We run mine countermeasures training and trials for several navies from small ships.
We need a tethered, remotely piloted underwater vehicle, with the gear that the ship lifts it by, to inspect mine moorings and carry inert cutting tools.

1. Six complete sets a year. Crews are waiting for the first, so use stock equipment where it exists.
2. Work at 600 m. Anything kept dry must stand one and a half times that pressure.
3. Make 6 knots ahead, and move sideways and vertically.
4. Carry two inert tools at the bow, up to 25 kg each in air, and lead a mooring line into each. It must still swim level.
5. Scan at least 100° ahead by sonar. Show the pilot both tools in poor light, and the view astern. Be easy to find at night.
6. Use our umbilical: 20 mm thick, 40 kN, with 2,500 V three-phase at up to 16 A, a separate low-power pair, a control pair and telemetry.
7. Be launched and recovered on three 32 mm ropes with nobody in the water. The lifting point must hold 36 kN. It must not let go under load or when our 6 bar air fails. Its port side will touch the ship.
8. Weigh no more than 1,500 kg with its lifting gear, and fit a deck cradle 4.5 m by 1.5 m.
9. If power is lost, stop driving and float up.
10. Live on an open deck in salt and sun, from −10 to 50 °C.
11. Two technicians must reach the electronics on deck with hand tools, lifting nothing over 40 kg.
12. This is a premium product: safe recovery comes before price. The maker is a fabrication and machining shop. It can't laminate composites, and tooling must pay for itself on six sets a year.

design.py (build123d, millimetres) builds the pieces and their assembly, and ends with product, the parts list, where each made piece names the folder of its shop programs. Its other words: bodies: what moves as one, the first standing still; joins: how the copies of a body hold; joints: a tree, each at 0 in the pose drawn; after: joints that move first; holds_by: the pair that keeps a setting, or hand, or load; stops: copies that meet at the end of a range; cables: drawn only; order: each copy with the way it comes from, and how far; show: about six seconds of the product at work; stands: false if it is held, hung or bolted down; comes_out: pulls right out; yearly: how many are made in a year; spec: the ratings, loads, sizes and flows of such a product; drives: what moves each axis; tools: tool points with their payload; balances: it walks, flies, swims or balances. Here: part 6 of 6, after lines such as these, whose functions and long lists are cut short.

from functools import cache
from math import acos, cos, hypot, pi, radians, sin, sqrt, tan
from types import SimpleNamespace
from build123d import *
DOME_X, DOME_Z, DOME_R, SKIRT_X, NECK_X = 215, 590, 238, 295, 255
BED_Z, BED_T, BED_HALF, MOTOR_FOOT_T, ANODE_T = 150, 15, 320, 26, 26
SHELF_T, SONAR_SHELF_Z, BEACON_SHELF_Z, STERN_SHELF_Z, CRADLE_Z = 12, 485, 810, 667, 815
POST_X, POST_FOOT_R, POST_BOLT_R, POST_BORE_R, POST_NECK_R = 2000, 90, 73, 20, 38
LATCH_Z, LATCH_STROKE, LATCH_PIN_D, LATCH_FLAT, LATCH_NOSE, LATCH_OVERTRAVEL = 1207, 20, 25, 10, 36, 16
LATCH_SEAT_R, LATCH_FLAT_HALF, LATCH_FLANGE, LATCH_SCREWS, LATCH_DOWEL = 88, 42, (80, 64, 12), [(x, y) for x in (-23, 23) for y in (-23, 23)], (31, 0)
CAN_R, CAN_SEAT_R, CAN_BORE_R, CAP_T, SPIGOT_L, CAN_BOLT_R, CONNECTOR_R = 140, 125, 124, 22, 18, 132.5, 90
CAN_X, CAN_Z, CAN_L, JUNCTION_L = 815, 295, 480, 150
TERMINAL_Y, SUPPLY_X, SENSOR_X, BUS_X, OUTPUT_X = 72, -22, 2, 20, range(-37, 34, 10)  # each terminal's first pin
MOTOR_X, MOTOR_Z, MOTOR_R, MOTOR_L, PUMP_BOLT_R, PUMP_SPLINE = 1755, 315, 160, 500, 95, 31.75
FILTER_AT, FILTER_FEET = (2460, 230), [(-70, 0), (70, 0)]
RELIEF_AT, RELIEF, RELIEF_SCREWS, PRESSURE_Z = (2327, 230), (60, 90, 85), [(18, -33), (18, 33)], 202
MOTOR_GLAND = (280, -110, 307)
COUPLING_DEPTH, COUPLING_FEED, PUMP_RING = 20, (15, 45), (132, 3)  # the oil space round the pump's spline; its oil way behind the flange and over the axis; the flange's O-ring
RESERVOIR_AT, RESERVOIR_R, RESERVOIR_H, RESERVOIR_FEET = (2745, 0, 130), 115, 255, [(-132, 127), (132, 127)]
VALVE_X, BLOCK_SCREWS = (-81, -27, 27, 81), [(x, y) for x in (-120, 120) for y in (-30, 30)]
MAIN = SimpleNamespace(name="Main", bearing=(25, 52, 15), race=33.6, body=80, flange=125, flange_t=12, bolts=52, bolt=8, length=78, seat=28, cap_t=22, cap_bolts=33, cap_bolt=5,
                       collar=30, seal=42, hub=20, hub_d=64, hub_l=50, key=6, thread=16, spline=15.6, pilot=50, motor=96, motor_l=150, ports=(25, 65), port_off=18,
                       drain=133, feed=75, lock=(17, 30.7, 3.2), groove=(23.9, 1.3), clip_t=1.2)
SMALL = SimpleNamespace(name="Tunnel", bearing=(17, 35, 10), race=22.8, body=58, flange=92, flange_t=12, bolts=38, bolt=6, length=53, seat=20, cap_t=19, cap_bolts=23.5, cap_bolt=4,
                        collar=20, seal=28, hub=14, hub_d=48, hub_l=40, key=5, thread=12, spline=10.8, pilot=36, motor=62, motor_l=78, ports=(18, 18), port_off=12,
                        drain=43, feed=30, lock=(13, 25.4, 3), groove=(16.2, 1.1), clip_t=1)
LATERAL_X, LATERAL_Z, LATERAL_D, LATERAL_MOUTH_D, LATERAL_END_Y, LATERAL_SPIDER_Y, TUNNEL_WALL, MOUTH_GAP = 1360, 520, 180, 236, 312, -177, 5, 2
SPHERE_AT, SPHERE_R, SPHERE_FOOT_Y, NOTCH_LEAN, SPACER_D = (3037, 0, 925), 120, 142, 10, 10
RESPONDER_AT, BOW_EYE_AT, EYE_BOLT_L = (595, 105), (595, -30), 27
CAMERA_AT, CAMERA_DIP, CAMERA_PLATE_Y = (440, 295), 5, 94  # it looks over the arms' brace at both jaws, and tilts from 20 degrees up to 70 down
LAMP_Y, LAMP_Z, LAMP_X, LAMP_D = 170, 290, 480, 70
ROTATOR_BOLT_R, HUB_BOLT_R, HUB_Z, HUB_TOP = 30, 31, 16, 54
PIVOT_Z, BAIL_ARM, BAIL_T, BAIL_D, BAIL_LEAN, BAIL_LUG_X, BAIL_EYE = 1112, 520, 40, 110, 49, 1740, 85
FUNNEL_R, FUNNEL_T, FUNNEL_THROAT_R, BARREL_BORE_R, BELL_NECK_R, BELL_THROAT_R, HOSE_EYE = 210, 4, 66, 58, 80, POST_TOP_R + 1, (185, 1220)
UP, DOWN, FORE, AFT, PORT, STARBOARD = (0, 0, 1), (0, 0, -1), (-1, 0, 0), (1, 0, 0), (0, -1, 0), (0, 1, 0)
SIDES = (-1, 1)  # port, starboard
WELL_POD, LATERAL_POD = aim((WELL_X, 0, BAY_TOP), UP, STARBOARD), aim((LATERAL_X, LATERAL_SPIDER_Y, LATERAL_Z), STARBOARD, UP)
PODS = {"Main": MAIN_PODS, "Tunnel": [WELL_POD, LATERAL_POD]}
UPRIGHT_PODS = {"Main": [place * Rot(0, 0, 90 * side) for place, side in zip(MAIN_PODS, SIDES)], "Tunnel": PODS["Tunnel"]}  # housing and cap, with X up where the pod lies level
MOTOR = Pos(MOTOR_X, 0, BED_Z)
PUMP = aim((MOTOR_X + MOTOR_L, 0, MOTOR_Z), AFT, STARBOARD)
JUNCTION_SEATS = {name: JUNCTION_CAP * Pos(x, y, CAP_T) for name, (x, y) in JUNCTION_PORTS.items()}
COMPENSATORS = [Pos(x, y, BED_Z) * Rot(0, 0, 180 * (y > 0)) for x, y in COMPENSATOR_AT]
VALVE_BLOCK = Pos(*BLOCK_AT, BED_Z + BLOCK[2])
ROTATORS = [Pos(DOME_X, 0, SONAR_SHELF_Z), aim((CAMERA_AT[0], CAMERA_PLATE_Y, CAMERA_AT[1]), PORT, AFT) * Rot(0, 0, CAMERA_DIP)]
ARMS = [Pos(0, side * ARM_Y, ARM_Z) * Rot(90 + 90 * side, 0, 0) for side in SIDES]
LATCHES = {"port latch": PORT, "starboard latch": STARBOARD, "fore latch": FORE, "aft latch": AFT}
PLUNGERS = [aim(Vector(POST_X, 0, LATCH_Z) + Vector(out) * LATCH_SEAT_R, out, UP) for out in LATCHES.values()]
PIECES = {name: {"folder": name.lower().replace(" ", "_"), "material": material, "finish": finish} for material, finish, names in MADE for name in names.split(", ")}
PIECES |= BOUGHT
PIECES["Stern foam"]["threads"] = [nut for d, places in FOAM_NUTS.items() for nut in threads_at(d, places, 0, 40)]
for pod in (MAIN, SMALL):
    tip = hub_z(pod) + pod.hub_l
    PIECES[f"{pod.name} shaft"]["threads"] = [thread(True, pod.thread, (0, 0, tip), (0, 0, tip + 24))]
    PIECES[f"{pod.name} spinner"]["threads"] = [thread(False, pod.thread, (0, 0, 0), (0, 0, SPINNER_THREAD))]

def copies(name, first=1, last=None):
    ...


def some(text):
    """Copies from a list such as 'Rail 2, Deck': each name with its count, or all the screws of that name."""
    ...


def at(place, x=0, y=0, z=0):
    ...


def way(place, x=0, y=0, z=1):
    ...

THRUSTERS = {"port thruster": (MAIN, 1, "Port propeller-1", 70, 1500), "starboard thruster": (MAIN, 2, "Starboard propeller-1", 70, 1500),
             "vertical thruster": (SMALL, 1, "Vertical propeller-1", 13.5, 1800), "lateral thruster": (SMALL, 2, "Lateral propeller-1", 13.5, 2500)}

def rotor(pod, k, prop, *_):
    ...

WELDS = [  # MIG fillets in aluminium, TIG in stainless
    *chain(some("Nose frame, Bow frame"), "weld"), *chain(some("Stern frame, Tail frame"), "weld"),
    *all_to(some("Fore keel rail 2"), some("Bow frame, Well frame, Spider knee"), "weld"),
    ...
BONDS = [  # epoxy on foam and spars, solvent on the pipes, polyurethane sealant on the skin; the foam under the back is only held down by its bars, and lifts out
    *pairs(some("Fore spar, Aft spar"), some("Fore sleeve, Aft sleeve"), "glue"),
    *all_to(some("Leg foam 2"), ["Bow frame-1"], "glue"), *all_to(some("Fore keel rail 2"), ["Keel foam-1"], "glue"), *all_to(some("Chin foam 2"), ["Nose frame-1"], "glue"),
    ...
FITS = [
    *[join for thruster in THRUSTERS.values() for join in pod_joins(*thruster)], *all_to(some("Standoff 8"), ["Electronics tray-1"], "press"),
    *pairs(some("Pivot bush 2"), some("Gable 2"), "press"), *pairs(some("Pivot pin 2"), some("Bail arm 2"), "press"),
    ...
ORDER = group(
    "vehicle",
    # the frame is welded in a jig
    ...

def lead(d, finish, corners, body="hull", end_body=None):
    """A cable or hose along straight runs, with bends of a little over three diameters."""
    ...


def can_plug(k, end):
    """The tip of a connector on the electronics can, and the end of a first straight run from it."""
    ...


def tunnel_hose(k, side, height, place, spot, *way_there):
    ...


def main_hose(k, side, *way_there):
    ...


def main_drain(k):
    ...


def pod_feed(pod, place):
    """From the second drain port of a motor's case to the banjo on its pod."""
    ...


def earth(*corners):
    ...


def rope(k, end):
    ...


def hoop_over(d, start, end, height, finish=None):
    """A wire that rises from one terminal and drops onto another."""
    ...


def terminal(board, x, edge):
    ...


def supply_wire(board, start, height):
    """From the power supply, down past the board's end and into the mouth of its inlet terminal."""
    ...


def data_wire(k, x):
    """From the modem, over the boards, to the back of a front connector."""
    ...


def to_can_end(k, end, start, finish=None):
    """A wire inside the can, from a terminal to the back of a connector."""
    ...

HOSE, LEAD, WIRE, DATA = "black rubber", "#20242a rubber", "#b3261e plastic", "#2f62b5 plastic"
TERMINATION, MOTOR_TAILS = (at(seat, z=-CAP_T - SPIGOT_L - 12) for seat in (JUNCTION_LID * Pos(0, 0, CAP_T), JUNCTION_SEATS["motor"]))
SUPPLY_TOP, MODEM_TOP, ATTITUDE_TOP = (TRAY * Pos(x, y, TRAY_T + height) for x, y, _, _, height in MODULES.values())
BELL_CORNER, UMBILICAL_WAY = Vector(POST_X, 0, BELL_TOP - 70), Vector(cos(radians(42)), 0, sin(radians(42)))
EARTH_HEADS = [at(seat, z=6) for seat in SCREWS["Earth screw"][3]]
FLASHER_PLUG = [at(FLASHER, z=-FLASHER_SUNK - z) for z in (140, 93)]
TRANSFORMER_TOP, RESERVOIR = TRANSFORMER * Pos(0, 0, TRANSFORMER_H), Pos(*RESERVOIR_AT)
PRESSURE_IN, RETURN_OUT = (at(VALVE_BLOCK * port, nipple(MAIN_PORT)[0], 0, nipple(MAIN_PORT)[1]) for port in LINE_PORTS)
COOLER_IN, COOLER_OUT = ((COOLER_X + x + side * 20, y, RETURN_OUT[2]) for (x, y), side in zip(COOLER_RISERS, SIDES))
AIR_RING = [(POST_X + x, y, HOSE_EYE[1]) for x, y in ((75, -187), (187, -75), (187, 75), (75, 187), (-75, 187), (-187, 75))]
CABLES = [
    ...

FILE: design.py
    lead(20, "#b89552 rubber", [BELL_CORNER + UMBILICAL_WAY * 210, BELL_CORNER + UMBILICAL_WAY * 950]),
    rope(0, (880, 235, 2080)), rope(1, (3120, -125, 1880)), rope(2, (2100, -1370, 2400)),
    lead(12, "#2b2117 rubber", [at(PLUNGERS[0], z=60), at(PLUNGERS[0], z=130), (2150, -520, 1130), (2420, -900, 1150), (2620, -1250, 1330)], "handling frame"),
    lead(8, "#2b2117 rubber", [at(PLUNGERS[0], 0, -24, 45), *AIR_RING, at(PLUNGERS[2], 0, 24, 45)], "handling frame"),
    *[lead(8, "#2b2117 rubber", [at(PLUNGERS[k], z=60), at(PLUNGERS[k], HOSE_EYE[1] - LATCH_Z, 0, 187 - LATCH_SEAT_R)], "handling frame") for k in (1, 3)],
    # junction can
    *[lead(4, WIRE, [(POST_X + x, 11, TERMINATION[2] + 4), (POST_X + x, MOTOR_TAILS[1], TERMINATION[2] + 4), (POST_X + x, *MOTOR_TAILS[1:])]) for x in (-6, 0, 6)],
    *[lead(3, WIRE, [(POST_X + 9, y, TERMINATION[2]), at(TRANSFORMER_TOP, -30, 3 * y)]) for y in (-3, 3)],
    lead(3, WIRE, [(POST_X - 6, -10, TERMINATION[2] + 4), (*at(JUNCTION_SEATS["pilot"])[:2], TERMINATION[2] + 4), at(JUNCTION_SEATS["pilot"], z=-20)]),
    hoop_over(3, at(JUNCTION_SEATS["pilot"], 4, 0, -20), at(JUNCTION_SEATS["data"], 0, -4, -20), 705, DATA),
    lead(8, LEAD, [at(JUNCTION_SEATS["pilot"], z=42), (*at(JUNCTION_SEATS["pilot"])[:2], BED_Z + MOTOR_GLAND[2] + 20)]),
    hoop_over(4, at(TRANSFORMER_TOP, 35, 20), at(JUNCTION_SEATS["supply"], z=-20), 745),
    lead(3, DATA, [(POST_X - 10, -6, TERMINATION[2] + 4), (*at(JUNCTION_SEATS["data"])[:2], TERMINATION[2] + 4), at(JUNCTION_SEATS["data"], z=-20)]),
    earth((POST_X, -11, TERMINATION[2] + 4), (*EARTH_HEADS[1][:2], TERMINATION[2] + 4), EARTH_HEADS[1]),
    earth(EARTH_HEADS[1], (*EARTH_HEADS[1][:2], 690), (POST_X + 85, -60, 690), (POST_X + 85, 60, 690), (POST_X + 8, 104, 690), (POST_X + 8, 104, MOTOR_TAILS[2])),
    earth(EARTH_HEADS[1], (*EARTH_HEADS[1][:2], 680), (POST_X - 100, -50, 680), (POST_X - 100, 20, 680), at(JUNCTION_SEATS["supply"], 3, 0, -74), at(JUNCTION_SEATS["supply"], 3, 0, -20)),
    lead(20, "#c8401e rubber", [at(JUNCTION_SEATS["motor"], -45, 0, 60), at(JUNCTION_SEATS["motor"], -125, 0, 60), at(MOTOR * Pos(*MOTOR_GLAND), 90), at(MOTOR, *MOTOR_GLAND)]),
    *[lead(10, LEAD, [at(JUNCTION_SEATS[name], z=42), at(JUNCTION_SEATS[name], z=86), (1905, side * 140, 470), (1840, side * 152, 422), (1500, side * 152, 422), *can_plug(k, 1)[::-1]])
      for name, k, side in (("supply", 1, 1), ("data", 2, -1))],
    # electronics can
    earth(EARTH_HEADS[0], (1250, *EARTH_HEADS[0][1:]), (1250, *can_plug(1, 1)[0][1:]), (CAN_X + CAN_L + 2, *can_plug(1, 1)[0][1:])),
    to_can_end(1, 1, at(SUPPLY_TOP, 7, 50)), to_can_end(2, 1, at(MODEM_TOP, -10, 25), DATA), to_can_end(2, 1, terminal(0, SENSOR_X, 1), DATA),
    supply_wire(0, at(SUPPLY_TOP, 0, -75), 335), supply_wire(1, at(SUPPLY_TOP, 25, -75), 355),
    hoop_over(3, at(SUPPLY_TOP, 35, -40), at(MODEM_TOP, -25, 0), 322), hoop_over(3, at(MODEM_TOP, 15, 35), at(ATTITUDE_TOP, 15, -10), 300, DATA),
    hoop_over(3, at(MODEM_TOP, 20, -40), terminal(1, BUS_X, 1), 300, DATA), hoop_over(3, terminal(1, BUS_X - 3.5, 1), terminal(0, BUS_X, 1), 290, DATA),
    *[to_can_end(k, -1, terminal(0, x, -1)) for k, x in zip((0, 1, 1, 5, 4, 2, 3), OUTPUT_X[1:])], to_can_end(0, 1, terminal(0, OUTPUT_X[0], -1)),
    *[data_wire(k, x) for k, x in zip((0, 1, 1, 2, 3), range(-30, 11, 10))], to_can_end(0, 1, at(MODEM_TOP, -30, 25), DATA),
    *[to_can_end(3, 1, terminal(1, x, -1)) for x in OUTPUT_X], to_can_end(3, 1, terminal(1, SENSOR_X, 1), DATA),
    # bow: sonar and its rotator, camera and its rotator, lamps, flasher, responder
    lead(8, LEAD, [*can_plug(1, -1), (560, 40, 450), (388, 0, 450), (388, 0, 765), (DOME_X, 0, 765), at(ROTATORS[0], z=HUB_TOP + 160)], end_body="sonar"),
    lead(8, LEAD, [*can_plug(2, -1), (600, -45, 430), (330, -20, 430), (DOME_X + 34.6, -20, 430)]),
    lead(8, LEAD, [*can_plug(3, -1), (CAMERA_AT[0], -CONNECTOR_R, CAMERA_AT[1]), at(ROTATORS[1], z=HUB_TOP + 77)], end_body="camera"),

    lead(8, LEAD, [*can_plug(0, -1), (620, CAMERA_PLATE_Y + 19, CAMERA_AT[1]), (CAMERA_AT[0] + 38, CAMERA_PLATE_Y + 19, CAMERA_AT[1])]),
    *[lead(8, LEAD, [*can_plug(k, -1), *((x, side * y, z) for x, y, z in ((655, 100, 190), (590, 235, 215), (520, 245, LAMP_Z), (440, 245, LAMP_Z), (440, LAMP_Y + LAMP_D / 2, LAMP_Z)))])
      for k, side in zip((4, 5), SIDES)],
    lead(6, LEAD, [*can_plug(2, -1), (683, -150, 430), (683, -150, 620), (683, -105, 680), (640, -105, 680), *FLASHER_PLUG]),
    lead(6, LEAD, [*can_plug(1, -1), (683, 45, 335), (683, 150, 335), (683, 150, 740), (683, 105, 790), (*RESPONDER_AT, 790), (*RESPONDER_AT, BEACON_SHELF_Z)]),
    # aft: valve coils, looped from one to the next and on to the reservoir's thermistor, and the camera sphere
    lead(10, LEAD, [*can_plug(3, 1), (1490, -135, 400), (1640, -215, 402), *(at(VALVE_BLOCK, VALVE_X[0] - x, 0, 90) for x in (90, 22))]),
    *[lead(6, LEAD, [at(VALVE_BLOCK, a + 22, 0, 80), at(VALVE_BLOCK, b - 22, 0, 80)]) for a, b in zip(VALVE_X, VALVE_X[1:])],
    lead(6, LEAD, [at(VALVE_BLOCK, VALVE_X[-1] + 22, 0, 50), at(VALVE_BLOCK, 140, 0, 50), (2600, -70, 340), at(RESERVOIR, -91, -70, 210)]),
    lead(6, LEAD, [*can_plug(0, 1), (1490, 135, 395), (1640, 175, 400), (2280, 175, 400), (2540, 30, 455), (2680, 30, 465), (2850, 50, 600), (2850, 50, 740), (SPHERE_AT[0], 50, 772),
                   (*SPHERE_AT[:2], 772), (*SPHERE_AT[:2], SPHERE_AT[2] - 128)]),
    # oil: pump, relief valve, filter, block, cooler, reservoir and pump again; the relief's way to the reservoir, the pump's case drain, and the compensators
    lead(24, HOSE, [at(PUMP, 68, -45, 60), (2315, 145, 212), (2315, RELIEF_AT[1] - RELIEF[1] / 2, 212)]),
    lead(24, HOSE, [(RELIEF_AT[0] + RELIEF[0] / 2, RELIEF_AT[1], PRESSURE_Z), (FILTER_AT[0] - 55, FILTER_AT[1], PRESSURE_Z)]),
    lead(24, HOSE, [(2315, 215, BED_Z + RELIEF[2]), (2315, 215, 345), (2440, 120, 345), (2600, 85, 330), at(RESERVOIR, -77, 85, 200)]),
    lead(24, HOSE, [(FILTER_AT[0] + 55, FILTER_AT[1], PRESSURE_Z), (2598, FILTER_AT[1], PRESSURE_Z), (PRESSURE_IN[0], 0, PRESSURE_IN[2]), PRESSURE_IN]),
    lead(26, HOSE, [RETURN_OUT, (RETURN_OUT[0], *COOLER_IN[1:]), COOLER_IN]),
    lead(26, HOSE, [COOLER_OUT, (RESERVOIR_AT[0] - RESERVOIR_R + 2, *COOLER_OUT[1:])]),
    lead(44, HOSE, [(RESERVOIR_AT[0] - RESERVOIR_R, 0, MOTOR_Z - 15), at(PUMP, 0, -15, 210)]),
    lead(16, HOSE, [at(PUMP, -30, 40, 210), (RESERVOIR_AT[0] - RESERVOIR_R + 4, -30, MOTOR_Z + 40)]),
    lead(13, HOSE, [at(COMPENSATORS[0], 178, 0, 118), (2255, -277, 268), (2285, -200, 290), (2305, -130, MOTOR_Z), (2305, -75, MOTOR_Z)]),
    lead(8, HOSE, [at(COMPENSATORS[1], z=180), (2030, 277, 375), (2030, 148, 375)]),
    lead(8, HOSE, [at(COMPENSATORS[1], -165, 0, 140), (2240, 277, 290), *(at(PUMP, y, COUPLING_FEED[1], -COUPLING_FEED[0]) for y in (215, sqrt(MOTOR_R ** 2 - COUPLING_FEED[1] ** 2)))]),
    # oil: the thrusters
    tunnel_hose(0, 0, 352, LATERAL_POD, -1, (1560, -170), (1470, -195), (None, -195), (None, None)), tunnel_hose(0, 1, 352, LATERAL_POD, 1, (1650, -270), (1550, None), (None, None)),
    tunnel_hose(1, 0, 372, WELL_POD, -1, (None, -170)), tunnel_hose(1, 1, 372, WELL_POD, 1, (None, -270)),
    main_hose(0, 0, (2660, -75, 455)), main_hose(0, 1, (2630, -106, 455)), main_hose(1, 0, (2511, 75, 385), (2680, 75, 410)), main_hose(1, 1, (2511, 106, 420), (2680, 106, 445)),
    # oil: the motors' case drains, and the pods' feeds
    *[pod_feed(pod, place) for pod in (MAIN, SMALL) for place in UPRIGHT_PODS[pod.name]], main_drain(0), main_drain(1),
    lead(8, HOSE, [at(WELL_POD, 0, 5 - SMALL.motor / 2, -SMALL.flange_t - SMALL.drain), (1728, 0, 425), (1728, -100, 450), (1728, -190, 450), (1728, -262, 425), (1800, -277, 412), (1900, -305, 412), (1960, -305, 400), at(COMPENSATORS[0], -70, -28, 173)]),
    lead(8, HOSE, [at(LATERAL_POD, 5 - SMALL.motor / 2, 0, -SMALL.flange_t - SMALL.drain), (LATERAL_X, -232, 392), (1640, -250, 392), (1780, -305, 390), (1920, -305, 385), at(COMPENSATORS[0], -110, -28, 173)]),
]

product = {
    "name": "Mine countermeasures ROV with handling frame",
    "yearly": 6,
    "pieces": PIECES,
    "bodies": {
        "hull": [],
        **{name: rotor(*thruster) for name, thruster in THRUSTERS.items()},
        "pump": some("Pump motor shaft, Pump shaft"),
        "sonar": [*some("Rotator shaft, Sensor hub, Set screw, Sonar array"), *copies("Hub screw", 1, 4)],
        "camera": ["Tilt shaft-1", "Sensor hub-2", "Set screw-2", "Camera-1", *copies("Hub screw", 5, 8)],
        "handling frame": some("Deck, Rail 2, Rail cap 4, Rail pad 4, Gable 2, Spine 2, Arch web 4, Top flange 4, Low flange 2, Arch pad 2, Hanger 2, Fender axle, Fender, Fender end 2, Fender washer 2, "
                               "Tower flange, Funnel, Barrel, Gusset 4, Hoop 2, Bell mouth, Plunger body 4, Pivot bush 2, Shackle bow 2, Shackle pin 2, Thimble 2, Tower screw, Fender screw, "
                               "Hanger cheek 4, Hanger bolt, Hanger nut 4, Latch dowel 4, Latch screw"),
        "bail": [*some("Bail arm 2, Bail tube, Bail sleeve, Bail lug, Pivot pin 2, Pivot shim 2, Pivot washer 2, Pivot nut 2"), "Shackle bow-3", "Shackle pin-3", "Thimble-3"],
        **{name: [f"Plunger pin-{k}"] for k, name in enumerate(LATCHES, 1)},
    },
    "joins": WELDS + BONDS + FITS,
    "joints": [
        *[{"name": name, "type": "hinge", "on": "hull", "moves": name, "at": at(PODS[pod.name][k - 1], z=pod.seat), "axis": way(PODS[pod.name][k - 1])} for name, (pod, k, *_) in THRUSTERS.items()],
        {"name": "pump", "type": "hinge", "on": "hull", "moves": "pump", "at": at(PUMP), "axis": AFT},
        {"name": "sonar scan", "type": "hinge", "on": "hull", "moves": "sonar", "at": at(ROTATORS[0]), "axis": UP, "range": [-60, 60]},
        {"name": "camera tilt", "type": "hinge", "on": "hull", "moves": "camera", "at": at(ROTATORS[1]), "axis": STARBOARD, "range": [-65, 25]},
        {"name": "release", "type": "slide", "on": "hull", "moves": "handling frame", "at": [POST_X, 0, LATCH_Z], "axis": UP, "range": [0, 400], "comes_out": True, "holds_by": ["Plunger pin-1", "Lift post-1"],
         "after": dict.fromkeys(LATCHES, LATCH_STROKE)},
        {"name": "bail", "type": "hinge", "on": "handling frame", "moves": "bail", "at": [POST_X, 0, PIVOT_Z], "axis": AFT, "range": [-160, 62], "holds_by": "posed"},
        *[{"name": name, "type": "slide", "on": "handling frame", "moves": name, "at": at(place), "axis": way(place), "range": [0, LATCH_STROKE]} for name, place in zip(LATCHES, PLUNGERS)],
    ],
    "stops": [{"joint": "bail", "at": 62, "between": ["Bail arm-1", "Rail pad-2"]}, {"joint": "bail", "at": -160, "between": ["Bail arm-1", "Rail pad-1"]},
              *({"joint": name, "at": end, "between": [f"Plunger pin-{k}", f"Plunger body-{k}"]} for k, name in enumerate(LATCHES, 1) for end in (0, LATCH_STROKE))],
    "drives": [
        *[{"joint": name, "by": [f"{pod.name} motor-{k}", f"{pod.name} motor shaft-{k}"], "rated": torque, "peak": round(1.1 * torque), "speed": 6 * rpm} for name, (pod, k, _, torque, rpm) in THRUSTERS.items()],
        {"joint": "pump", "by": some("Pump motor, Pump motor shaft"), "rated": 245, "peak": 490, "speed": 6 * 1750},
        {"joint": "sonar scan", "by": ["Rotator case-1", "Rotator shaft-1"], "rated": 10, "peak": 15, "speed": 45},
        {"joint": "camera tilt", "by": ["Tilt case-1", "Tilt shaft-1"], "rated": 10, "peak": 15, "speed": 30},
    ],
    "tools": [{"on": f"Arm body-{k}", "at": at(arm, -28, 20), "payload_kg": 25} for k, arm in enumerate(ARMS, 1)],
    "balances": True,
    "stands": False,
    "cables": CABLES,
    "order": ORDER,
    "show": [
        {"move": dict.fromkeys(LATCHES, LATCH_STROKE), "seconds": 0.4},
        {"move": {"release": 400}, "seconds": 1},
        {"move": {"vertical thruster": 720, "lateral thruster": 720, "sonar scan": -60, "camera tilt": -36}, "seconds": 1.2},
        {"move": {"pump": 1680, "port thruster": 1440, "starboard thruster": -1440, "sonar scan": 60, "camera tilt": 20}, "seconds": 2, "steady": True},
        {"move": {"release": 0, "sonar scan": 0, "camera tilt": 0}, "seconds": 1},
        {"move": dict.fromkeys(LATCHES, 0), "seconds": 0.6},
    ],
    "spec": {"grams": 1360000, "size": [3900, None, None],
             "loads": [{"on": "Lift post-1", "newtons": 3 * 12000, "way": UP, "at": [POST_X, 0, LATCH_Z]}, {"in": "Valve block-1", "bar": 240}]},
}
